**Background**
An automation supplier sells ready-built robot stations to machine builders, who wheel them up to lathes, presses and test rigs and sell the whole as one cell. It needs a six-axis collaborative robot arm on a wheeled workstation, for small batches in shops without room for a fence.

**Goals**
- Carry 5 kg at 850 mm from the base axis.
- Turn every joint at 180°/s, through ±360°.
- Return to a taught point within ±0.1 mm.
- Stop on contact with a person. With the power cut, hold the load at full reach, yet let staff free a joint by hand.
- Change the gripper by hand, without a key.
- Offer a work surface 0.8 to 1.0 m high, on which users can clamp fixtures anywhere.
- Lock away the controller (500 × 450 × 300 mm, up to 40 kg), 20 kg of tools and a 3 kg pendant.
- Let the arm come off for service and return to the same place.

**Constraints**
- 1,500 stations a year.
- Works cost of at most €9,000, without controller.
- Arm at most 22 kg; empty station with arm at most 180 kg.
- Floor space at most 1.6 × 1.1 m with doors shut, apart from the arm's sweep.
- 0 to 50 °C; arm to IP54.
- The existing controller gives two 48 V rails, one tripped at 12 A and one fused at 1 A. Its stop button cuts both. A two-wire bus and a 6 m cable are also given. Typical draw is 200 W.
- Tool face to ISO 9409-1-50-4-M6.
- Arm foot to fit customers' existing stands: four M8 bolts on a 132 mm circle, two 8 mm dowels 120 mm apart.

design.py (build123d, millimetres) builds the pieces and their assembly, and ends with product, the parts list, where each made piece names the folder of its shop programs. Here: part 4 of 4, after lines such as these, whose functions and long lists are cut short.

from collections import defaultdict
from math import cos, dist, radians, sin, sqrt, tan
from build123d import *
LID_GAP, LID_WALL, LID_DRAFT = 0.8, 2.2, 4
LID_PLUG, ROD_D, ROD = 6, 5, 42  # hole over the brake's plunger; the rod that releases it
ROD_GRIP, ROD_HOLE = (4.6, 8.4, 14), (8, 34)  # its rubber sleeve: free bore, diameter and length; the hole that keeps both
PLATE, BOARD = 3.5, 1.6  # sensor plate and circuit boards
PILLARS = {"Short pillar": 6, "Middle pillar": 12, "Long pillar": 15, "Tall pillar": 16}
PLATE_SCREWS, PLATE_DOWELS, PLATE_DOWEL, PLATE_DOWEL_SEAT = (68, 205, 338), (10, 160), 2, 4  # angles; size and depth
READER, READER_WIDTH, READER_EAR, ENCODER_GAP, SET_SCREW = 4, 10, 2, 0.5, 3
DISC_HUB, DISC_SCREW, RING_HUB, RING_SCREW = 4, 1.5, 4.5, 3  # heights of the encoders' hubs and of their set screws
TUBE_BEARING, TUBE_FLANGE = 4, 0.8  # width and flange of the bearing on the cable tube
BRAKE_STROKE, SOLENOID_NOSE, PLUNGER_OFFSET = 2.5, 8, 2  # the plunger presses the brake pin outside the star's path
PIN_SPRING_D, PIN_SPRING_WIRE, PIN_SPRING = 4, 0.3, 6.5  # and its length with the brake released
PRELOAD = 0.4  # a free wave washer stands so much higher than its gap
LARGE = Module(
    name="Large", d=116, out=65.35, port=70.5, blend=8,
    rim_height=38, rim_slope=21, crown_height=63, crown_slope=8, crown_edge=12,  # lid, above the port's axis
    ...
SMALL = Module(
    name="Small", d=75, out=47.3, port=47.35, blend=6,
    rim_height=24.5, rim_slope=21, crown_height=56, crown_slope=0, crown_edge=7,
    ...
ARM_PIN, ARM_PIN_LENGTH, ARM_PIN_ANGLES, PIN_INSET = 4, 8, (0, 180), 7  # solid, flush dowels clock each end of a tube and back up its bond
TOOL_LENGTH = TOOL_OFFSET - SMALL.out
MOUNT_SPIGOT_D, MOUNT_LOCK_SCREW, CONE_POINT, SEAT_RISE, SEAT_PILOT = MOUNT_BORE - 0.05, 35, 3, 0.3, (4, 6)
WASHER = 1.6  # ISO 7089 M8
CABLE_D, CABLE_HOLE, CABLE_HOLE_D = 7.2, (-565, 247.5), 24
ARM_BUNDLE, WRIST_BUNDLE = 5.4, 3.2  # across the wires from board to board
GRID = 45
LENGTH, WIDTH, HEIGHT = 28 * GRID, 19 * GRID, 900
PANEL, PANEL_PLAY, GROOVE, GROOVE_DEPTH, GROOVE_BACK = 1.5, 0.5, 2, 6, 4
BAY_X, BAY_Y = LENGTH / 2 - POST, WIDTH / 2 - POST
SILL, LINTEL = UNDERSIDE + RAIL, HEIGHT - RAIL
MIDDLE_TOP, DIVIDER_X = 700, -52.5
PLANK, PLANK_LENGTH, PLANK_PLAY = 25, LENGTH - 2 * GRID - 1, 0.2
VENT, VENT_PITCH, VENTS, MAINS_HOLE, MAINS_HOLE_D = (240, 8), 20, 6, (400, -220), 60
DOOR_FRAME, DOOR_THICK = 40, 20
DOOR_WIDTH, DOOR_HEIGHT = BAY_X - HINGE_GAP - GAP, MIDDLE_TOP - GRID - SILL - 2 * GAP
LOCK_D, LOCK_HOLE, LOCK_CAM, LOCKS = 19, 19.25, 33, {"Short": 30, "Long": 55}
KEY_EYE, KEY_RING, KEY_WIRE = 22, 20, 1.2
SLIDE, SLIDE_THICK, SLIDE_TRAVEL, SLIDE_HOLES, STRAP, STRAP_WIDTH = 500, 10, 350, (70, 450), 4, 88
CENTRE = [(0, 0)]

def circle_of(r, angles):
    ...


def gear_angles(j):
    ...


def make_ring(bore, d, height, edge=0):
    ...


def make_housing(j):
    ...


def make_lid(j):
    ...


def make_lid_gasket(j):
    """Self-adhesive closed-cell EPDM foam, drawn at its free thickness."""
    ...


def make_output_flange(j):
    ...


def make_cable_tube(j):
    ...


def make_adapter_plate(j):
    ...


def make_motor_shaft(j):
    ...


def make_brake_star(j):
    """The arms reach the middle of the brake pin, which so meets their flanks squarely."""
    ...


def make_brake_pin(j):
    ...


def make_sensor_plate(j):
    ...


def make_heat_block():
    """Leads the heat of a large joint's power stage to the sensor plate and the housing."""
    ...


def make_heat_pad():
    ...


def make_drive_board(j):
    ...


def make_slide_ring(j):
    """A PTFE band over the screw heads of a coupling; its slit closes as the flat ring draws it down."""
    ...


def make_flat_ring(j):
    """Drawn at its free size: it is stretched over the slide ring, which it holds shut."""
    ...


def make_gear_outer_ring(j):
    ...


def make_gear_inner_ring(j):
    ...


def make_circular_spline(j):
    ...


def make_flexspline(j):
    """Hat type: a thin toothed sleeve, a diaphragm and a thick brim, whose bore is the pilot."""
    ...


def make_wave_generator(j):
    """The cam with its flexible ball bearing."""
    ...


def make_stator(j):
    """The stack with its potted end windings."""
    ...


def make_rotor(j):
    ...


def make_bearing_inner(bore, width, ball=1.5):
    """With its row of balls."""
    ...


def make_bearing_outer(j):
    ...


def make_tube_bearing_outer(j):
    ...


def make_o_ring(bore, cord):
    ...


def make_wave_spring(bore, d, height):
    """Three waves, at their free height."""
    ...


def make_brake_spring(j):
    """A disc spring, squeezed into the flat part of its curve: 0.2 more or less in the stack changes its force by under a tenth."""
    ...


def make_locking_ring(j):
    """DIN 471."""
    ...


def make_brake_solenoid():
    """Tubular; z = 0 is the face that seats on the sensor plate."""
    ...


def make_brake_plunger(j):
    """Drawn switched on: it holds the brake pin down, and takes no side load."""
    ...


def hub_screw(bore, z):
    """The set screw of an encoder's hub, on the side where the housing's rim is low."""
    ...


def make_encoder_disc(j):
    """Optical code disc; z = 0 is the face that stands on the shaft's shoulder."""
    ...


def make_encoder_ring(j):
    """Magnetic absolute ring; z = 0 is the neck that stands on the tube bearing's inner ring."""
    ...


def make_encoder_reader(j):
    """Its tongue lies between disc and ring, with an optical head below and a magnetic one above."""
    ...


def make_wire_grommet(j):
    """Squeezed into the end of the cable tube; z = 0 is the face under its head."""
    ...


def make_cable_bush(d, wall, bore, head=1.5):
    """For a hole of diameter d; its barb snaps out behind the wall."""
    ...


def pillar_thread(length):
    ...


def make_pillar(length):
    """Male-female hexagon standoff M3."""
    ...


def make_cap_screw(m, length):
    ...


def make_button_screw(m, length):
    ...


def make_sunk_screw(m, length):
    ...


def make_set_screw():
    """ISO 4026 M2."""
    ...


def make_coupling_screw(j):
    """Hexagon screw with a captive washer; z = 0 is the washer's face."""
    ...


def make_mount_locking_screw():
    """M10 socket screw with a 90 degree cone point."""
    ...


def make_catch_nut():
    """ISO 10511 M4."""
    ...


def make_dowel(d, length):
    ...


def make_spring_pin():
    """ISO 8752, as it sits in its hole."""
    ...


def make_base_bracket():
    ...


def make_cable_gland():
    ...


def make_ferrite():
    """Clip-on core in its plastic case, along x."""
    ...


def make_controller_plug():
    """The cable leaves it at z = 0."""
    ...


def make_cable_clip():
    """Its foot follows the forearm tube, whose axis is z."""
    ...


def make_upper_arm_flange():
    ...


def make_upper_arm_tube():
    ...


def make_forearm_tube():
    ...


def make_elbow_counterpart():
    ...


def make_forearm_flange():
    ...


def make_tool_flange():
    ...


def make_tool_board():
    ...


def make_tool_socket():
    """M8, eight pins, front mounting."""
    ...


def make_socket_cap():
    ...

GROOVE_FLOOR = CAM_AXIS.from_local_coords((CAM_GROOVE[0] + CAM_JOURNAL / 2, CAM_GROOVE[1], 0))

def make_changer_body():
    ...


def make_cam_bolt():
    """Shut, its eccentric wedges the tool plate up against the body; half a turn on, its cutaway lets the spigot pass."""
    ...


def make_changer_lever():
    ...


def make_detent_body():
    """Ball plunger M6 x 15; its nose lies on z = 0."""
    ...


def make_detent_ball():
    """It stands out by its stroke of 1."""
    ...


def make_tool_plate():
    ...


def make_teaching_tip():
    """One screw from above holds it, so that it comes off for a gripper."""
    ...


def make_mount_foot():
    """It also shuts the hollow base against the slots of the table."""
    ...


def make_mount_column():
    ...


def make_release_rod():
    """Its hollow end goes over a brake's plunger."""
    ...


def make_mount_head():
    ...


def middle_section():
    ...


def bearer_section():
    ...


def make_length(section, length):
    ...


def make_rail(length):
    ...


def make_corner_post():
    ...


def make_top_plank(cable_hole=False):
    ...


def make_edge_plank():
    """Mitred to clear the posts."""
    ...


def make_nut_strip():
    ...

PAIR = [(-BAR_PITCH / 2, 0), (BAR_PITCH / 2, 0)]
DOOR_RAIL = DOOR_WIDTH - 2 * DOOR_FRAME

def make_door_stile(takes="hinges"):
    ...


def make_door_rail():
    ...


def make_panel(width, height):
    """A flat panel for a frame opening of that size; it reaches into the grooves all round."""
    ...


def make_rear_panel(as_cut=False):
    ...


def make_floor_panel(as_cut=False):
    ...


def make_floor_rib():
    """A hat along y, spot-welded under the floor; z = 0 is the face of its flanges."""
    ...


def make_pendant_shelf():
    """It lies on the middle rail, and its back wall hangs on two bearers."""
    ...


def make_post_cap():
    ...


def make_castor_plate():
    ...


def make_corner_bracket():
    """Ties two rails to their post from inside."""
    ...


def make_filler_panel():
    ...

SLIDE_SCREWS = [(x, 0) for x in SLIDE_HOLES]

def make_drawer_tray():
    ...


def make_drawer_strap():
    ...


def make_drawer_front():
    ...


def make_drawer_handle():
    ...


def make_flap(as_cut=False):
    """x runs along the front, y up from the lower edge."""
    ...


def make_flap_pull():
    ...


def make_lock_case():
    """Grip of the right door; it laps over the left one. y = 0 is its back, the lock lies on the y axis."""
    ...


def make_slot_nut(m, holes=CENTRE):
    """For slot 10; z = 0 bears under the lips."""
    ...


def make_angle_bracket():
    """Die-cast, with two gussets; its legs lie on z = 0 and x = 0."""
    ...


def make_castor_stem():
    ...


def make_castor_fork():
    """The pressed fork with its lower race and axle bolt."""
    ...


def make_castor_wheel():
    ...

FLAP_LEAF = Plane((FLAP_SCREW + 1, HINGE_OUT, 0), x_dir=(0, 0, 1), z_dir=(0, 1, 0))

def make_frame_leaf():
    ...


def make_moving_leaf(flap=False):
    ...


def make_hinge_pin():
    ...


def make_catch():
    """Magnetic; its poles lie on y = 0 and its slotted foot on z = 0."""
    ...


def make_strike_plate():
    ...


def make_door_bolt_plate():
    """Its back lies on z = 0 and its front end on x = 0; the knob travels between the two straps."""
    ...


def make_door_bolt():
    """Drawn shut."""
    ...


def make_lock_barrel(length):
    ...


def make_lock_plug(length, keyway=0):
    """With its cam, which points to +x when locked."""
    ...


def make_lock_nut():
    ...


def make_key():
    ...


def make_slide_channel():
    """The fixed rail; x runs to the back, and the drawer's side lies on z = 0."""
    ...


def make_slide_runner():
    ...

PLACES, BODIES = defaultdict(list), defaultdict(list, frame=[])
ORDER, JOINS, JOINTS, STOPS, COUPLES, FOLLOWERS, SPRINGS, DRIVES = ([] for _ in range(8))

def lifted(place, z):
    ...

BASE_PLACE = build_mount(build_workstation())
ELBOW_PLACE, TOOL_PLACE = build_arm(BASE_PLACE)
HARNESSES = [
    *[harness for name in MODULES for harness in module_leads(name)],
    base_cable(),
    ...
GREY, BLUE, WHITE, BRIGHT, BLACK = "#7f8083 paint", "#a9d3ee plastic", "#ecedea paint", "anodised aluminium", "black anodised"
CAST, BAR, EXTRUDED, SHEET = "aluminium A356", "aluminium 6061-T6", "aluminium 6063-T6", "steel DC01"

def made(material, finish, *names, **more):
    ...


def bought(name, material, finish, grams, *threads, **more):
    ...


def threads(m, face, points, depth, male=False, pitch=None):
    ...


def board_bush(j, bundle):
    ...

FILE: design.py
def module_pieces(j):
    n, big = j.name, j is LARGE
    gear = f"strain wave reducer, hat type with crossed roller bearing, size {j.size}, 100 to 1, {'high torque, 87' if big else 7.8} N m"
    motor = f"frameless torque motor {j.motor_d} x {j.stack}, bore {j.rotor_bore}, {1.9 if big else 0.25} N m, 48 V, wound for {3500 if big else 3700} rpm"
    bearing = "thin section bearing 30 x 42 x 7, radial, sealed, 2.9 kN" if big else "thin section bearing 17 x 26 x 5, radial, sealed, 1.6 kN"
    tube_bearing = f"flanged thin section bearing {j.tube_d} x {j.tube_bearing_d} x {TUBE_BEARING}, shielded"
    solenoid = f"tubular push solenoid 48 V, 96 ohm, holds 2 N on 1.5 W, pulls in with 0.8 N for 0.1 s, stroke {BRAKE_STROKE}, rod {j.plate}"
    optical = f"optical motor encoder {j.disc_d}, disc and reader with a second head for the absolute ring, 5 V"
    grams = lambda large, small: large if big else small
    return {
        **made(CAST, GREY, f"{n} housing"),
        **made("PC-ABS", BLUE, f"{n} lid"),
        **made("foam", "black rubber", f"{n} lid gasket"),
        **made("rubber NBR", "black rubber", f"{n} flat ring"),
        **made(BAR, BRIGHT, f"{n} output flange", f"{n} adapter plate", f"{n} cable tube"),
        **made(BAR, "aluminium", f"{n} sensor plate"),
        **made("tool steel O1", "bright steel", f"{n} brake pin"),
        **made("alloy steel 42CrMo4", "bright steel", f"{n} motor shaft"),
        **made("spring steel", "blackened steel", f"{n} brake star"),
        **made("FR4", "green", f"{n} drive board"),
        **made("PTFE", "#c4c6c8 plastic", f"{n} slide ring", flexible=True),
        f"{n} flexspline": bought(gear, "alloy steel", "bright steel", grams(110, 45)),
        f"{n} circular spline": bought(gear, "ductile iron", "grey steel", grams(170, 40)),
        f"{n} wave generator": bought(gear, "bearing steel", "bright steel", grams(160, 32)),
        f"{n} output bearing outer ring": bought(gear, "bearing steel", "grey steel", grams(490, 160)),
        f"{n} output bearing inner ring": bought(gear, "bearing steel", "bright steel", grams(430, 105),
                                                 *threads(j.screw, j.race_z, circle_of(j.output_r, gear_angles(j)), -2.5 * j.screw)),
        f"{n} output lip seal": bought(gear, "rubber NBR", "black rubber", grams(5, 3)),
        f"{n} stator": bought(motor, "laminated silicon steel and copper", "copper", grams(410, 85)),
        f"{n} rotor": bought(motor, "steel ring with neodymium magnets", "nickel", grams(135, 33)),
        f"{n} bearing inner ring": bought(bearing, "bearing steel", "bright steel", grams(10, 3)),
        f"{n} bearing outer ring": bought(bearing, "bearing steel", "bright steel", grams(16, 5)),
        f"{n} tube bearing inner ring": bought(tube_bearing, "bearing steel", "bright steel", grams(2.7, 1.4)),
        f"{n} tube bearing outer ring": bought(tube_bearing, "bearing steel", "bright steel", grams(3.6, 2)),
        f"{n} preload spring": bought(f"wave spring washer for a {j.bearing_d} mm bearing, {grams(150, 60)} N", "spring steel", "blackened steel", 1, flexible=True),
        f"{n} shaft seal": bought(f"shaft seal {j.nose_d} x {j.seal_d} x {j.seal_width}", "rubber NBR", "black rubber", grams(3, 1)),
        f"{n} adapter O-ring": {"bought": f"ORING {j.adapter_ring}x{j.cord}"},
        f"{n} flange O-ring": {"bought": f"ORING {j.flange_ring}x{j.cord}"},
        f"{n} wire grommet": bought(f"rubber cable bush {j.tube_bore}", "rubber NBR", "black rubber", 0.4),
        f"{n} board bush": board_bush(j, ARM_BUNDLE if big else WRIST_BUNDLE),
        f"{n} locking ring": bought(f"shaft circlip DIN 471 {j.shaft_d} x {j.clip}, groove {j.groove_d} x {j.clip + 0.1}", "spring steel", "blackened steel", grams(3.3, 0.8), flexible=True),
        f"{n} friction washer": bought(f"bronze thrust washer {j.shaft_d} x {j.friction_d} x 0.5", "phosphor bronze", "bronze", grams(3, 1)),
        f"{n} brake spring": bought("disc spring " + ("42 x 30.5 x 0.7, 1.75 high, 400 N" if big else "26 x 17.5 x 0.4, 1 high, 100 N"),
                                    "spring steel", "blackened steel", grams(3.6, 1), flexible=True),
        f"{n} brake bush": bought(f"hardened guide bush {j.pin_d} x {j.bush_d} x {j.bush}", "hardened steel", "bright steel", grams(5, 2.2)),
        f"{n} brake solenoid": bought(solenoid, "zinc steel", "zinc steel", 10, *threads(SOLENOID_NOSE, 0, CENTRE, PLATE, True, 0.75)),
        f"{n} brake plunger": bought(solenoid, "mild steel", "bright steel", 2),
        f"{n} encoder disc": bought(optical, "aluminium", "chrome", grams(5, 2.5), *threads(2, hub_screw(j.nose_d, DISC_SCREW), CENTRE, SET_SCREW)),
        f"{n} encoder reader": bought(optical, "FR4", "green plastic", 3),
        f"{n} absolute encoder ring": bought(f"magnetic absolute encoder ring {j.disc_d}, bore {j.tube_d}, 19 bit", "stainless steel 430", "black steel", grams(16, 8),
                                             *threads(2, hub_screw(j.tube_d, RING_SCREW), CENTRE, SET_SCREW)),
        f"{n} gear screw": {"bought": f"ISO4762 M{j.screw}x{j.gear_screw}"},
        f"{n} output screw": {"bought": f"ISO4762 M{j.screw}x{j.output_screw}"},
        f"{n} coupling screw": bought(f"hexagon screw with captive washer DIN 6900-1 M{j.screw} x {j.coupling_screw}, 12.9, zinc flake", "alloy steel", "zinc flake steel",
                                      grams(2.2, 1), *threads(j.screw, 0, CENTRE, j.coupling_screw - j.screw / 5, True)),
    }


def module_fits(j):
    """The seats that keep reducer, motor and bearings in line."""
    def seat(d, z, size):
        return {"at": [0, -d / 2, z], "size": size}

    return {f"{j.name} housing": {"features": [seat(j.gear_d, j.adapter_z, "H7"), seat(j.bearing_d, j.rear_wall + 2, "H7")]},
            f"{j.name} adapter plate": {"features": [seat(j.race_d - 0.01, j.adapter_z - 0.6, "js6"), seat(j.bearing_d, j.seat - 3, "H7")]},
            f"{j.name} motor shaft": {"features": [seat(j.shaft_d + 0.005, z + 2, [-0.003, 0.004]) for z in (j.front_bearing, j.rear_wall)]},
            f"{j.name} sensor plate": {"features": [seat(j.tube_bearing_d, j.turret_top - 1.5, "H7")]}}


def lock_pieces(size, length):
    lock = f"cam lock {LOCK_D} x {length}, cam {LOCK_CAM}, keyed alike"
    return {
        f"{size} lock barrel": bought(lock, "zinc die-cast", "chrome", length, *threads(LOCK_D, 0, CENTRE, length, True, 1)),
        f"{size} lock nut": bought(lock, "zinc steel", "zinc steel", 3, *threads(LOCK_D, 0, CENTRE, 3, pitch=1)),
        f"{size} lock plug": bought(lock, "zinc die-cast", "zinc steel", length + 8),
        f"{size} lock key": bought(KEYS, "brass", "nickel" if size == "Long" else "black plastic", 7),
    }


KEYS = "pair of cam lock keys on a split ring"
CASTOR = "swivel castor with total brake, 80 x 30 rubber, stem M12 x 35, 120 kg"
SLIDES = "partial-extension ball slide 35 x 500 with tapped rails, opens 350, 30 kg, hold-in detent 25 N"
PROFILE_HINGE = "profile hinge 48 with drive-in pin"
BARREL_BOLT = "barrel bolt 50 x 22, straight, bolt 6, with friction spring"
DETENT = "ball plunger M6 x 15, socket, steel, 7 to 14 N"
# Screws, pillars, solenoids and the detent go in with medium thread lock; the lid screws and the earth screw stay dry.
PIECES = {
    **module_pieces(LARGE),
    **module_pieces(SMALL),
    **made(CAST, GREY, "Elbow counterpart"),
    **made(BAR, BRIGHT, "Base bracket", "Upper arm tube", "Upper arm flange", "Forearm tube", "Forearm flange", "Tool flange"),
    **made("FR4", "green", "Tool board"),
    **made(BAR, BLACK, "Changer body", "Tool plate", "Mount foot", "Mount column", "Mount head", "Flap pull"),
    **made("stainless steel 303", "stainless steel", "Teaching tip", "Cam bolt", "Release rod"),
    **made("stainless steel 304", "stainless steel", "Changer lever"),
    **made(EXTRUDED, "aluminium", "Heat block"),
    **made("spring steel", "bright steel", "Brake pin spring"),
    **made(EXTRUDED, BRIGHT, "Corner post", "Long rail", "End rail", "Middle rail", "Divider", "Bearer", "Top plank", "Cable plank", "Edge plank",
           "Door stile", "Lock stile", "Bolt stile", "Door rail", "Drawer handle"),
    **made(BAR, BRIGHT, "Post cap", "Castor plate", "Lock case"),
    **made(EXTRUDED, "#8d8e92 paint", "Drawer front"),
    **made(SHEET, WHITE, "End panel", "Rear panel", "Door panel", "Floor panel", "Filler panel", "Flap", "Drawer tray", "Floor rib", "Pendant shelf"),
    **made("mild steel S235", "zinc steel", "Corner bracket", "Drawer strap", "Nut strip"),
    **{name: bought(f"male-female hexagon standoff M3 x {length} + 6, 5.5 across flats, brass", "brass", "nickel", length / 4.5,
                    *threads(3, 0, CENTRE, 6, True), *threads(3, length, CENTRE, pillar_thread(length))) for name, length in PILLARS.items()},
    **lock_pieces("Short", LOCKS["Short"]),
    **lock_pieces("Long", LOCKS["Long"]),
    "Spare key": bought(KEYS, "brass", "nickel", 7),
    "Key ring": bought(KEYS, "spring steel", "nickel", 0.5),
    "Cable gland": bought("brass cable gland M12, for 6 to 8 mm cable", "brass", "nickel", 14, *threads(12, 0, CENTRE, 8, True, 1.5)),
    "Ferrite": bought("clip-on ferrite for 7.5 mm cable", "ferrite in PA6", "black plastic", 90),
    "Controller plug": bought("overmoulded circular plug M17, 9 pins, screened, 7 A", "zinc die-cast in TPU", "nickel", 55),
    "Cable clip": bought("self-adhesive locking cable clip for 3 mm", "PA6", "white plastic", 0.6),
    "Table grommet": bought(f"open cable grommet, hole {CABLE_HOLE_D}, wall {PLANK}", "TPE", "black rubber", 4),
    "Mains grommet": bought(f"open cable grommet, hole {MAINS_HOLE_D}, wall {PANEL}", "TPE", "black rubber", 7),
    "Elbow board bush": board_bush(LARGE, WRIST_BUNDLE),
    "Lid plug": bought(f"sealing plug, hole {LID_PLUG}, wall {LID_WALL}", "rubber NBR", "black rubber", 0.2),
    "Rod grip": bought("rubber sleeve 4.6 x 8.4 x 14", "rubber NBR", "black rubber", 0.7),
    "Heat pad": bought("self-adhesive thermal gap pad 40 x 10 x 2, 3 W/mK", "silicone", "grey rubber", 2),
    "Spring pin": bought("slotted spring pin ISO 8752 3 x 10, heavy duty, 6.32 kN", "spring steel", "oiled spring steel", 0.3, flexible=True),
    "Tool socket": bought("circular connector M8 A, 8 pins, panel, front mount, 30 V, 1.5 A", "brass", "nickel", 6,
                          *threads(8, 0, CENTRE, 9, True, 1), *threads(8, 10, CENTRE, 8, True, 1)),
    "Tool socket cap": bought("sealing cap M8", "aluminium", "aluminium", 1.5, *threads(8, 10, CENTRE, 7, pitch=1)),
    "Detent body": bought(DETENT, "mild steel", "blackened steel", 2.5, *threads(6, 0, CENTRE, 15, True)),
    "Detent ball": bought(DETENT, "hardened steel", "hardened steel", 0.2),
    "Lever washer": bought("large washer ISO 7093 M3", "zinc steel", "zinc steel", 0.35),
    "Castor stem": bought(CASTOR, "zinc steel", "zinc steel", 190, *threads(12, 35, CENTRE, 35, True)),
    "Castor fork": bought(CASTOR, "zinc steel", "zinc steel", 360),
    "Castor wheel": bought(CASTOR, "rubber", "black rubber", 125),
    "Slide channel": bought(SLIDES, "zinc steel", "zinc steel", 214, *threads(4, -SLIDE_THICK, SLIDE_SCREWS, -4)),
    "Slide runner": bought(SLIDES, "zinc steel", "zinc steel", 161, *threads(4, 0, SLIDE_SCREWS, 5.5)),
    "Frame leaf": bought(PROFILE_HINGE, "zinc die-cast", "zinc steel", 38),
    "Door leaf": bought(PROFILE_HINGE, "zinc die-cast", "zinc steel", 30),
    "Flap leaf": bought(PROFILE_HINGE, "zinc die-cast", "zinc steel", 45, *threads(4, FLAP_LEAF, PAIR, 4)),
    "Hinge pin": bought(PROFILE_HINGE, "stainless steel 304", "stainless steel", 8),
    "Catch": bought("magnetic catch 44 x 14, 4 kg", "PA6", "black plastic", 25),
    "Flap catch": bought("magnetic catch 44 x 14, 1.5 kg", "PA6", "black plastic", 18),
    "Door bolt plate": bought(BARREL_BOLT, "zinc steel", "zinc steel", 8.6),
    "Door bolt": bought(BARREL_BOLT, "zinc steel", "zinc steel", 12.5),
    "Mount locking screw": bought(f"socket screw with cone point M10 x {MOUNT_LOCK_SCREW}", "alloy steel", "blackened steel", 30,
                                  *threads(10, 0, CENTRE, MOUNT_LOCK_SCREW - CONE_POINT, True)),
    "Strike plate": bought("self-adhesive strike plate 40 x 12", "zinc steel", "zinc steel", 6),
    "Angle bracket": bought("die-cast angle bracket 40 x 40 for slot 10", "aluminium A380", "aluminium", 32),
    **{f"Slot nut M{m}": bought(f"T-slot nut, slot 10, M{m}", "mild steel", "zinc steel", 15, *threads(m, 1.8, CENTRE, 9.3)) for m in (5, 8)},
    **{f"Slot bar M{m}": bought(f"T-slot bar, slot 10, 2 x M{m}", "mild steel", "zinc steel", 42, *threads(m, 1.8, PAIR, 9.3)) for m in (4, 8)},

    **{name: {"bought": size, "finish": "zinc steel"} for name, size in {
        "Board screw": "ISO4762 M2x6", "Upper arm screw": "ISO4762 M4x12", "Handle screw": "ISO4762 M4x20", "Lock case screw": "ISO4762 M4x30",
        "Panel screw": "ISO4762 M5x12", "Plank screw": "ISO4762 M5x16", "Changer screw": "ISO4762 M6x16", "Door screw": "ISO4762 M6x40",
        "Base screw": "ISO4762 M8x45", "Castor plate screw": "ISO4762 M8x22", "Mount foot screw": "ISO4762 M8x25", "Mount washer": "ISO7089 M8",
        "Door bolt screw": "ISO7380 M3x6", "Catch screw": "ISO7380 M4x10", "Catch nut": "ISO10511 M4", "Lid screw": "ISO7380 M3x6", "Alignment screw": "ISO7380 M3x16",
        "Sheet screw": "ISO7380 M4x6", "Strap screw": "ISO7380 M4x8", "Bracket screw": "ISO7380 M8x16", "Hinge screw": "ISO10642 M4x10",
        "Plate screw": "ISO4762 M3x14", "Plate dowel": "ISO2338 2x8", "Hub screw": "ISO4026 M2x3", "Heat block screw": "ISO7380 M3x8",
        "Arm dowel": "ISO2338 4x8", "Lever screw": "ISO7380 M3x8", "Tip screw": "ISO4762 M4x20", "Earth screw": "ISO4762 M4x6",
        "Post cap screw": "ISO10642 M5x16", "Column screw": "ISO10642 M8x25", "Base dowel": "ISO2338 8x16", "Tool dowel": "ISO2338 6x12"}.items()},
}


def copies(name, piece):
    return [place * piece for place in PLACES[name]]


if __name__ == "__main__":
    assembly = Compound(children=[
        *copies("Large housing", make_housing(LARGE)),  # Large housing
        *copies("Large lid", make_lid(LARGE)),  # Large lid
        *copies("Large lid gasket", make_lid_gasket(LARGE)),  # Large lid gasket
        *copies("Large output flange", make_output_flange(LARGE)),  # Large output flange
        *copies("Large cable tube", make_cable_tube(LARGE)),  # Large cable tube
        *copies("Large adapter plate", make_adapter_plate(LARGE)),  # Large adapter plate
        *copies("Large motor shaft", make_motor_shaft(LARGE)),  # Large motor shaft
        *copies("Large brake star", make_brake_star(LARGE)),  # Large brake star
        *copies("Large sensor plate", make_sensor_plate(LARGE)),  # Large sensor plate
        *copies("Large drive board", make_drive_board(LARGE)),  # Large drive board
        *copies("Large slide ring", make_slide_ring(LARGE)),  # Large slide ring
        *copies("Large flat ring", make_flat_ring(LARGE)),  # Large flat ring
        *copies("Large flexspline", make_flexspline(LARGE)),  # Large flexspline
        *copies("Large circular spline", make_circular_spline(LARGE)),  # Large circular spline
        *copies("Large wave generator", make_wave_generator(LARGE)),  # Large wave generator
        *copies("Large output bearing outer ring", make_gear_outer_ring(LARGE)),  # Large output bearing outer ring
        *copies("Large output bearing inner ring", make_gear_inner_ring(LARGE)),  # Large output bearing inner ring
        *copies("Large output lip seal", make_ring(LARGE.race_d - 0.1, LARGE.race_d + 5, 3)),  # Large output lip seal
        *copies("Large stator", make_stator(LARGE)),  # Large stator
        *copies("Large rotor", make_rotor(LARGE)),  # Large rotor
        *copies("Large bearing inner ring", make_bearing_inner(LARGE.shaft_d, LARGE.bearing_width)),  # Large bearing inner ring
        *copies("Large bearing outer ring", make_bearing_outer(LARGE)),  # Large bearing outer ring
        *copies("Large preload spring", make_wave_spring(LARGE.bearing_d - 5, LARGE.bearing_d - 0.4, LARGE.wave + PRELOAD)),  # Large preload spring
        *copies("Large shaft seal", make_ring(LARGE.nose_d - 0.1, LARGE.seal_d + 0.1, LARGE.seal_width, 0.3)),  # Large shaft seal
        *copies("Large adapter O-ring", make_o_ring(LARGE.adapter_ring, LARGE.cord)),  # Large adapter O-ring
        *copies("Large flange O-ring", make_o_ring(LARGE.flange_ring, LARGE.cord)),  # Large flange O-ring
        *copies("Large wire grommet", make_wire_grommet(LARGE)),  # Large wire grommet
        *copies("Large locking ring", make_locking_ring(LARGE)),  # Large locking ring
        *copies("Large friction washer", make_ring(LARGE.shaft_d + 0.2, LARGE.friction_d, 0.5)),  # Large friction washer
        *copies("Large brake spring", make_brake_spring(LARGE)),  # Large brake spring
        *copies("Large brake solenoid", make_brake_solenoid()),  # Large brake solenoid
        *copies("Large brake plunger", make_brake_plunger(LARGE)),  # Large brake plunger
        *copies("Large brake pin", make_brake_pin(LARGE)),  # Large brake pin
        *copies("Large brake bush", make_ring(LARGE.pin_d, LARGE.bush_d + 0.02, LARGE.bush, 0.3)),  # Large brake bush
        *copies("Large tube bearing inner ring", make_bearing_inner(LARGE.tube_d, TUBE_BEARING, 1)),  # Large tube bearing inner ring
        *copies("Large tube bearing outer ring", make_tube_bearing_outer(LARGE)),  # Large tube bearing outer ring
        *copies("Large board bush", make_cable_bush(LARGE.board_hole, BOARD, ARM_BUNDLE)),  # Large board bush
        *copies("Large encoder disc", make_encoder_disc(LARGE)),  # Large encoder disc
        *copies("Large encoder reader", make_encoder_reader(LARGE)),  # Large encoder reader
        *copies("Large absolute encoder ring", make_encoder_ring(LARGE)),  # Large absolute encoder ring
        *copies("Large gear screw", make_cap_screw(LARGE.screw, LARGE.gear_screw)),  # Large gear screw
        *copies("Large output screw", make_cap_screw(LARGE.screw, LARGE.output_screw)),  # Large output screw
        *copies("Large coupling screw", make_coupling_screw(LARGE)),  # Large coupling screw
        *copies("Small housing", make_housing(SMALL)),  # Small housing
        *copies("Small lid", make_lid(SMALL)),  # Small lid
        *copies("Small lid gasket", make_lid_gasket(SMALL)),  # Small lid gasket
        *copies("Small output flange", make_output_flange(SMALL)),  # Small output flange
        *copies("Small cable tube", make_cable_tube(SMALL)),  # Small cable tube
        *copies("Small adapter plate", make_adapter_plate(SMALL)),  # Small adapter plate
        *copies("Small motor shaft", make_motor_shaft(SMALL)),  # Small motor shaft
        *copies("Small brake star", make_brake_star(SMALL)),  # Small brake star
        *copies("Small sensor plate", make_sensor_plate(SMALL)),  # Small sensor plate
        *copies("Small drive board", make_drive_board(SMALL)),  # Small drive board
        *copies("Small slide ring", make_slide_ring(SMALL)),  # Small slide ring
        *copies("Small flat ring", make_flat_ring(SMALL)),  # Small flat ring
        *copies("Small flexspline", make_flexspline(SMALL)),  # Small flexspline
        *copies("Small circular spline", make_circular_spline(SMALL)),  # Small circular spline
        *copies("Small wave generator", make_wave_generator(SMALL)),  # Small wave generator
        *copies("Small output bearing outer ring", make_gear_outer_ring(SMALL)),  # Small output bearing outer ring
        *copies("Small output bearing inner ring", make_gear_inner_ring(SMALL)),  # Small output bearing inner ring
        *copies("Small output lip seal", make_ring(SMALL.race_d - 0.1, SMALL.race_d + 5, 3)),  # Small output lip seal
        *copies("Small stator", make_stator(SMALL)),  # Small stator
        *copies("Small rotor", make_rotor(SMALL)),  # Small rotor
        *copies("Small bearing inner ring", make_bearing_inner(SMALL.shaft_d, SMALL.bearing_width)),  # Small bearing inner ring
        *copies("Small bearing outer ring", make_bearing_outer(SMALL)),  # Small bearing outer ring
        *copies("Small preload spring", make_wave_spring(SMALL.bearing_d - 5, SMALL.bearing_d - 0.4, SMALL.wave + PRELOAD)),  # Small preload spring
        *copies("Small shaft seal", make_ring(SMALL.nose_d - 0.1, SMALL.seal_d + 0.1, SMALL.seal_width, 0.3)),  # Small shaft seal
        *copies("Small adapter O-ring", make_o_ring(SMALL.adapter_ring, SMALL.cord)),  # Small adapter O-ring
        *copies("Small flange O-ring", make_o_ring(SMALL.flange_ring, SMALL.cord)),  # Small flange O-ring
        *copies("Small wire grommet", make_wire_grommet(SMALL)),  # Small wire grommet
        *copies("Small locking ring", make_locking_ring(SMALL)),  # Small locking ring
        *copies("Small friction washer", make_ring(SMALL.shaft_d + 0.2, SMALL.friction_d, 0.5)),  # Small friction washer
        *copies("Small brake spring", make_brake_spring(SMALL)),  # Small brake spring
        *copies("Small brake solenoid", make_brake_solenoid()),  # Small brake solenoid
        *copies("Small brake plunger", make_brake_plunger(SMALL)),  # Small brake plunger
        *copies("Small brake pin", make_brake_pin(SMALL)),  # Small brake pin
        *copies("Small brake bush", make_ring(SMALL.pin_d, SMALL.bush_d + 0.02, SMALL.bush, 0.3)),  # Small brake bush
        *copies("Small tube bearing inner ring", make_bearing_inner(SMALL.tube_d, TUBE_BEARING, 1)),  # Small tube bearing inner ring
        *copies("Small tube bearing outer ring", make_tube_bearing_outer(SMALL)),  # Small tube bearing outer ring
        *copies("Small board bush", make_cable_bush(SMALL.board_hole, BOARD, WRIST_BUNDLE)),  # Small board bush
        *copies("Small encoder disc", make_encoder_disc(SMALL)),  # Small encoder disc
        *copies("Small encoder reader", make_encoder_reader(SMALL)),  # Small encoder reader
        *copies("Small absolute encoder ring", make_encoder_ring(SMALL)),  # Small absolute encoder ring
        *copies("Small gear screw", make_cap_screw(SMALL.screw, SMALL.gear_screw)),  # Small gear screw
        *copies("Small output screw", make_cap_screw(SMALL.screw, SMALL.output_screw)),  # Small output screw
        *copies("Small coupling screw", make_coupling_screw(SMALL)),  # Small coupling screw
        *copies("Short pillar", make_pillar(PILLARS["Short pillar"])),  # Short pillar
        *copies("Middle pillar", make_pillar(PILLARS["Middle pillar"])),  # Middle pillar
        *copies("Long pillar", make_pillar(PILLARS["Long pillar"])),  # Long pillar
        *copies("Tall pillar", make_pillar(PILLARS["Tall pillar"])),  # Tall pillar
        *copies("Elbow board bush", make_cable_bush(LARGE.board_hole, BOARD, WRIST_BUNDLE)),  # Elbow board bush
        *copies("Lid plug", make_cable_bush(LID_PLUG, LID_WALL, 0, 1)),  # Lid plug
        *copies("Brake pin spring", make_ring(PIN_SPRING_D - 2 * PIN_SPRING_WIRE, PIN_SPRING_D, PIN_SPRING)),  # Brake pin spring
        *copies("Heat block", make_heat_block()),  # Heat block
        *copies("Heat pad", make_heat_pad()),  # Heat pad
        *copies("Base bracket", make_base_bracket()),  # Base bracket
        *copies("Cable gland", make_cable_gland()),  # Cable gland
        *copies("Ferrite", make_ferrite()),  # Ferrite
        *copies("Controller plug", make_controller_plug()),  # Controller plug
        *copies("Cable clip", make_cable_clip()),  # Cable clip
        *copies("Upper arm tube", make_upper_arm_tube()),  # Upper arm tube
        *copies("Upper arm flange", make_upper_arm_flange()),  # Upper arm flange
        *copies("Elbow counterpart", make_elbow_counterpart()),  # Elbow counterpart
        *copies("Forearm tube", make_forearm_tube()),  # Forearm tube
        *copies("Forearm flange", make_forearm_flange()),  # Forearm flange
        *copies("Tool flange", make_tool_flange()),  # Tool flange
        *copies("Tool board", make_tool_board()),  # Tool board
        *copies("Tool socket", make_tool_socket()),  # Tool socket
        *copies("Tool socket cap", make_socket_cap()),  # Tool socket cap
        *copies("Changer body", make_changer_body()),  # Changer body
        *copies("Tool plate", make_tool_plate()),  # Tool plate
        *copies("Teaching tip", make_teaching_tip()),  # Teaching tip
        *copies("Cam bolt", make_cam_bolt()),  # Cam bolt
        *copies("Changer lever", make_changer_lever()),  # Changer lever
        *copies("Lever washer", make_ring(3.2, 9, 0.8)),  # Lever washer
        *copies("Detent body", make_detent_body()),  # Detent body
        *copies("Detent ball", make_detent_ball()),  # Detent ball
        *copies("Mount foot", make_mount_foot()),  # Mount foot
        *copies("Mount column", make_mount_column()),  # Mount column
        *copies("Mount head", make_mount_head()),  # Mount head
        *copies("Release rod", make_release_rod()),  # Release rod
        *copies("Rod grip", make_ring(*ROD_GRIP, 0.3)),  # Rod grip
        *copies("Corner post", make_corner_post()),  # Corner post
        *copies("Post cap", make_post_cap()),  # Post cap
        *copies("Corner bracket", make_corner_bracket()),  # Corner bracket
        *copies("Angle bracket", make_angle_bracket()),  # Angle bracket
        *copies("Top plank", make_top_plank()),  # Top plank
        *copies("Edge plank", make_edge_plank()),  # Edge plank
        *copies("Nut strip", make_nut_strip()),  # Nut strip
        *copies("Floor panel", make_floor_panel()),  # Floor panel
        *copies("Floor rib", make_floor_rib()),  # Floor rib
        *copies("Pendant shelf", make_pendant_shelf()),  # Pendant shelf
        *copies("Filler panel", make_filler_panel()),  # Filler panel
        *copies("Castor plate", make_castor_plate()),  # Castor plate
        *copies("Castor stem", make_castor_stem()),  # Castor stem
        *copies("Castor fork", make_castor_fork()),  # Castor fork
        *copies("Castor wheel", make_castor_wheel()),  # Castor wheel
        *copies("Door stile", make_door_stile()),  # Door stile
        *copies("Door rail", make_door_rail()),  # Door rail
        *copies("Lock case", make_lock_case()),  # Lock case
        *copies("Frame leaf", make_frame_leaf()),  # Frame leaf
        *copies("Hinge pin", make_hinge_pin()),  # Hinge pin
        *copies("Catch", make_catch()),  # Catch
        *copies("Flap catch", make_catch()),  # Flap catch
        *copies("Strike plate", make_strike_plate()),  # Strike plate
        *copies("Flap", make_flap()),  # Flap
        *copies("Flap pull", make_flap_pull()),  # Flap pull
        *copies("Drawer tray", make_drawer_tray()),  # Drawer tray
        *copies("Drawer front", make_drawer_front()),  # Drawer front
        *copies("Drawer handle", make_drawer_handle()),  # Drawer handle
        *copies("Drawer strap", make_drawer_strap()),  # Drawer strap
        *copies("Slide channel", make_slide_channel()),  # Slide channel
        *copies("Slide runner", make_slide_runner()),  # Slide runner
        *copies("Door bolt plate", make_door_bolt_plate()),  # Door bolt plate
        *copies("Door bolt", make_door_bolt()),  # Door bolt
        *copies("Mount locking screw", make_mount_locking_screw()),  # Mount locking screw
        *copies("Catch nut", make_catch_nut()),  # Catch nut
        *copies("Table grommet", make_cable_bush(CABLE_HOLE_D, PLANK, CABLE_HOLE_D - 2.4, 2)),  # Table grommet
        *copies("Mains grommet", make_cable_bush(MAINS_HOLE_D, PANEL, MAINS_HOLE_D - 6, 3)),  # Mains grommet
        *copies("Cable plank", make_top_plank(cable_hole=True)),  # Cable plank
        *copies("Lock stile", make_door_stile("lock")),  # Lock stile
        *copies("Bolt stile", make_door_stile("bolt")),  # Bolt stile
        *copies("Mount washer", make_ring(8.4, 16, WASHER)),  # Mount washer
        *copies("Door leaf", make_moving_leaf()),  # Door leaf
        *copies("Flap leaf", make_moving_leaf(flap=True)),  # Flap leaf
        *copies("Long rail", make_rail(2 * BAY_X)),  # Long rail
        *copies("End rail", make_rail(2 * BAY_Y)),  # End rail
        *copies("Middle rail", make_length(middle_section(), 2 * BAY_X)),  # Middle rail
        *copies("Divider", make_length(middle_section(), LINTEL - MIDDLE_TOP)),  # Divider
        *copies("Bearer", make_length(bearer_section(), WIDTH - 2 * GRID)),  # Bearer
        *copies("End panel", make_panel(2 * BAY_Y, LINTEL - SILL)),  # End panel
        *copies("Rear panel", make_rear_panel()),  # Rear panel
        *copies("Door panel", make_panel(DOOR_RAIL, DOOR_HEIGHT - 2 * DOOR_FRAME)),  # Door panel
        *copies("Short lock barrel", make_lock_barrel(LOCKS["Short"])),  # Short lock barrel
        *copies("Short lock plug", make_lock_plug(LOCKS["Short"])),  # Short lock plug
        *copies("Short lock nut", make_lock_nut()),  # Short lock nut
        *copies("Short lock key", make_key()),  # Short lock key
        *copies("Long lock barrel", make_lock_barrel(LOCKS["Long"])),  # Long lock barrel
        *copies("Long lock plug", make_lock_plug(LOCKS["Long"], keyway=90)),  # Long lock plug
        *copies("Long lock nut", make_lock_nut()),  # Long lock nut
        *copies("Long lock key", make_key()),  # Long lock key
        *copies("Slot nut M5", make_slot_nut(5)),  # Slot nut M5
        *copies("Slot nut M8", make_slot_nut(8)),  # Slot nut M8
        *copies("Slot bar M4", make_slot_nut(4, PAIR)),  # Slot bar M4
        *copies("Slot bar M8", make_slot_nut(8, PAIR)),  # Slot bar M8
        *copies("Key ring", make_o_ring(KEY_RING - KEY_WIRE, KEY_WIRE)),  # Key ring
        *copies("Spare key", make_key()),  # Spare key
        *copies("Board screw", make_cap_screw(2, 6)),  # Board screw
        *copies("Upper arm screw", make_cap_screw(4, 12)),  # Upper arm screw
        *copies("Handle screw", make_cap_screw(4, 20)),  # Handle screw
        *copies("Lock case screw", make_cap_screw(4, 30)),  # Lock case screw
        *copies("Panel screw", make_cap_screw(5, 12)),  # Panel screw
        *copies("Plank screw", make_cap_screw(5, 16)),  # Plank screw
        *copies("Changer screw", make_cap_screw(6, 16)),  # Changer screw
        *copies("Door screw", make_cap_screw(6, 40)),  # Door screw
        *copies("Base screw", make_cap_screw(8, 45)),  # Base screw
        *copies("Castor plate screw", make_cap_screw(8, 22)),  # Castor plate screw
        *copies("Mount foot screw", make_cap_screw(8, 25)),  # Mount foot screw
        *copies("Door bolt screw", make_button_screw(3, 6)),  # Door bolt screw
        *copies("Catch screw", make_button_screw(4, 10)),  # Catch screw
        *copies("Lid screw", make_button_screw(3, 6)),  # Lid screw
        *copies("Alignment screw", make_button_screw(3, 16)),  # Alignment screw
        *copies("Sheet screw", make_button_screw(4, 6)),  # Sheet screw
        *copies("Strap screw", make_button_screw(4, 8)),  # Strap screw
        *copies("Bracket screw", make_button_screw(8, 16)),  # Bracket screw
        *copies("Hinge screw", make_sunk_screw(4, 10)),  # Hinge screw
        *copies("Post cap screw", make_sunk_screw(5, 16)),  # Post cap screw
        *copies("Column screw", make_sunk_screw(8, 25)),  # Column screw
        *copies("Base dowel", make_dowel(8, 16)),  # Base dowel
        *copies("Tool dowel", make_dowel(6, 12)),  # Tool dowel
        *copies("Plate dowel", make_dowel(PLATE_DOWEL, 8)),  # Plate dowel
        *copies("Arm dowel", make_dowel(ARM_PIN, ARM_PIN_LENGTH)),  # Arm dowel
        *copies("Spring pin", make_spring_pin()),  # Spring pin
        *copies("Plate screw", make_cap_screw(3, 14)),  # Plate screw
        *copies("Tip screw", make_cap_screw(4, 20)),  # Tip screw
        *copies("Earth screw", make_cap_screw(4, 6)),  # Earth screw
        *copies("Heat block screw", make_button_screw(3, 8)),  # Heat block screw
        *copies("Lever screw", make_button_screw(3, 8)),  # Lever screw
        *copies("Hub screw", make_set_screw()),  # Hub screw
    ])

    # Rails. The controller, a case of its own that stands in the cupboard and is left out, has mains, earth, stop relays and braking resistor.
    # +48V, 4 A mean, tripped at 12 A, feeds the six bridges and the tool. It runs on three cores and three 5 A contacts each way as far as the
    # elbow, and loses 1.7 V in the 6 m base cable at its peak. A 3 A fuse on the elbow's board guards the wrists, one of 1 A the tool board.
    # RUN, 48 V, 0.35 A, fused at 1 A in the controller, feeds each board's brake, 12 V (gate drive), 5 V (encoders) and 3.3 V. The stop button
    # cuts both rails. No motor can feed RUN, so the gates close and the six brake pins rise whatever the processors do.
    # The brakes are released one after another: a solenoid pulls in on the full 48 V, 0.5 A for 0.1 s, and is then held at a quarter duty, 20 kHz.
    # On a drive board J1 and J2 pass on the rails and the two-wire bus, J3 feeds the motor (11.5 A rated and 15 A peak on 15 A contacts in
    # a large joint, 1.6 A and 2.9 A on 3 A contacts in a small one), J4 the brake solenoid and J5 both encoder heads.
    # The tool board makes 24 V, 0.6 A for the tool socket. The base cable's screen earths the arm at the base bracket.
    product = {
        "name": "Six-axis collaborative robot arm on a wheeled workstation",
        "yearly": 1500,
        "pieces": PIECES,
        "bodies": BODIES,
        "joins": JOINS,
        "joints": JOINTS,
        "stops": STOPS,
        "couples": COUPLES,
        "followers": FOLLOWERS,
        "springs": SPRINGS,
        # At its worst with 5 kg the shoulder holds 106 N m. Its motor gives 1.9 N m x 101 x 63 % = 120 N m without end; its reducer bears a mean
        # of 140, peaks of 204 and 369 N m in a stop. Its brake is set to slip at 145 to 230 N m, a wrist's slips at 22 to 44 N m.
        "drives": DRIVES,
        "carries": [{"on": ["Drawer tray-1"], "newtons": 200}, {"on": ["Floor panel-1"], "newtons": 400}, {"on": ["Pendant shelf-1"], "newtons": 30}],
        "tools": [{"on": "Tool flange-1", "at": lifted(TOOL_PLACE, -TOOL_LENGTH).position, "payload_kg": 5}],
        "harnesses": HARNESSES,
        "order": ORDER,
        "tolerances": {**module_fits(LARGE), **module_fits(SMALL), "Tool plate": {"features": [{"at": GROOVE_FLOOR, "position": 0.1}]}},
        "show": [
            {"move": {"base": -25, "shoulder": 12, "elbow": 32, "wrist 1": 44, "wrist 2": 0, "wrist 3": -180}, "seconds": 1.5},
            {"move": {"base": 5, "shoulder": -5, "elbow": 15, "wrist 1": 10, "wrist 2": 0, "wrist 3": 0}, "seconds": 1.2},
            {"move": {"base": 28, "shoulder": 30, "elbow": 6, "wrist 1": 36, "wrist 2": 0, "wrist 3": 185}, "seconds": 1.5},
            {"move": {"base": -45, "shoulder": -15, "elbow": 0, "wrist 1": 55, "wrist 2": 50, "wrist 3": 90}, "seconds": 1.5},
            {"move": {"base": 0, "shoulder": 0, "elbow": 0, "wrist 1": 0, "wrist 2": 0, "wrist 3": 0}, "seconds": 1.2},
        ],
        "spec": {
            "grams": 18400 + 4000 + 120000,
            "volts": 48, "watts": 200, "celsius": [0, 50], "ip": 54,  # of the arm
            "mates": [["Tool flange-1", "PCD 50"], ["Base bracket-1", "PCD 132"]],
        },
    }
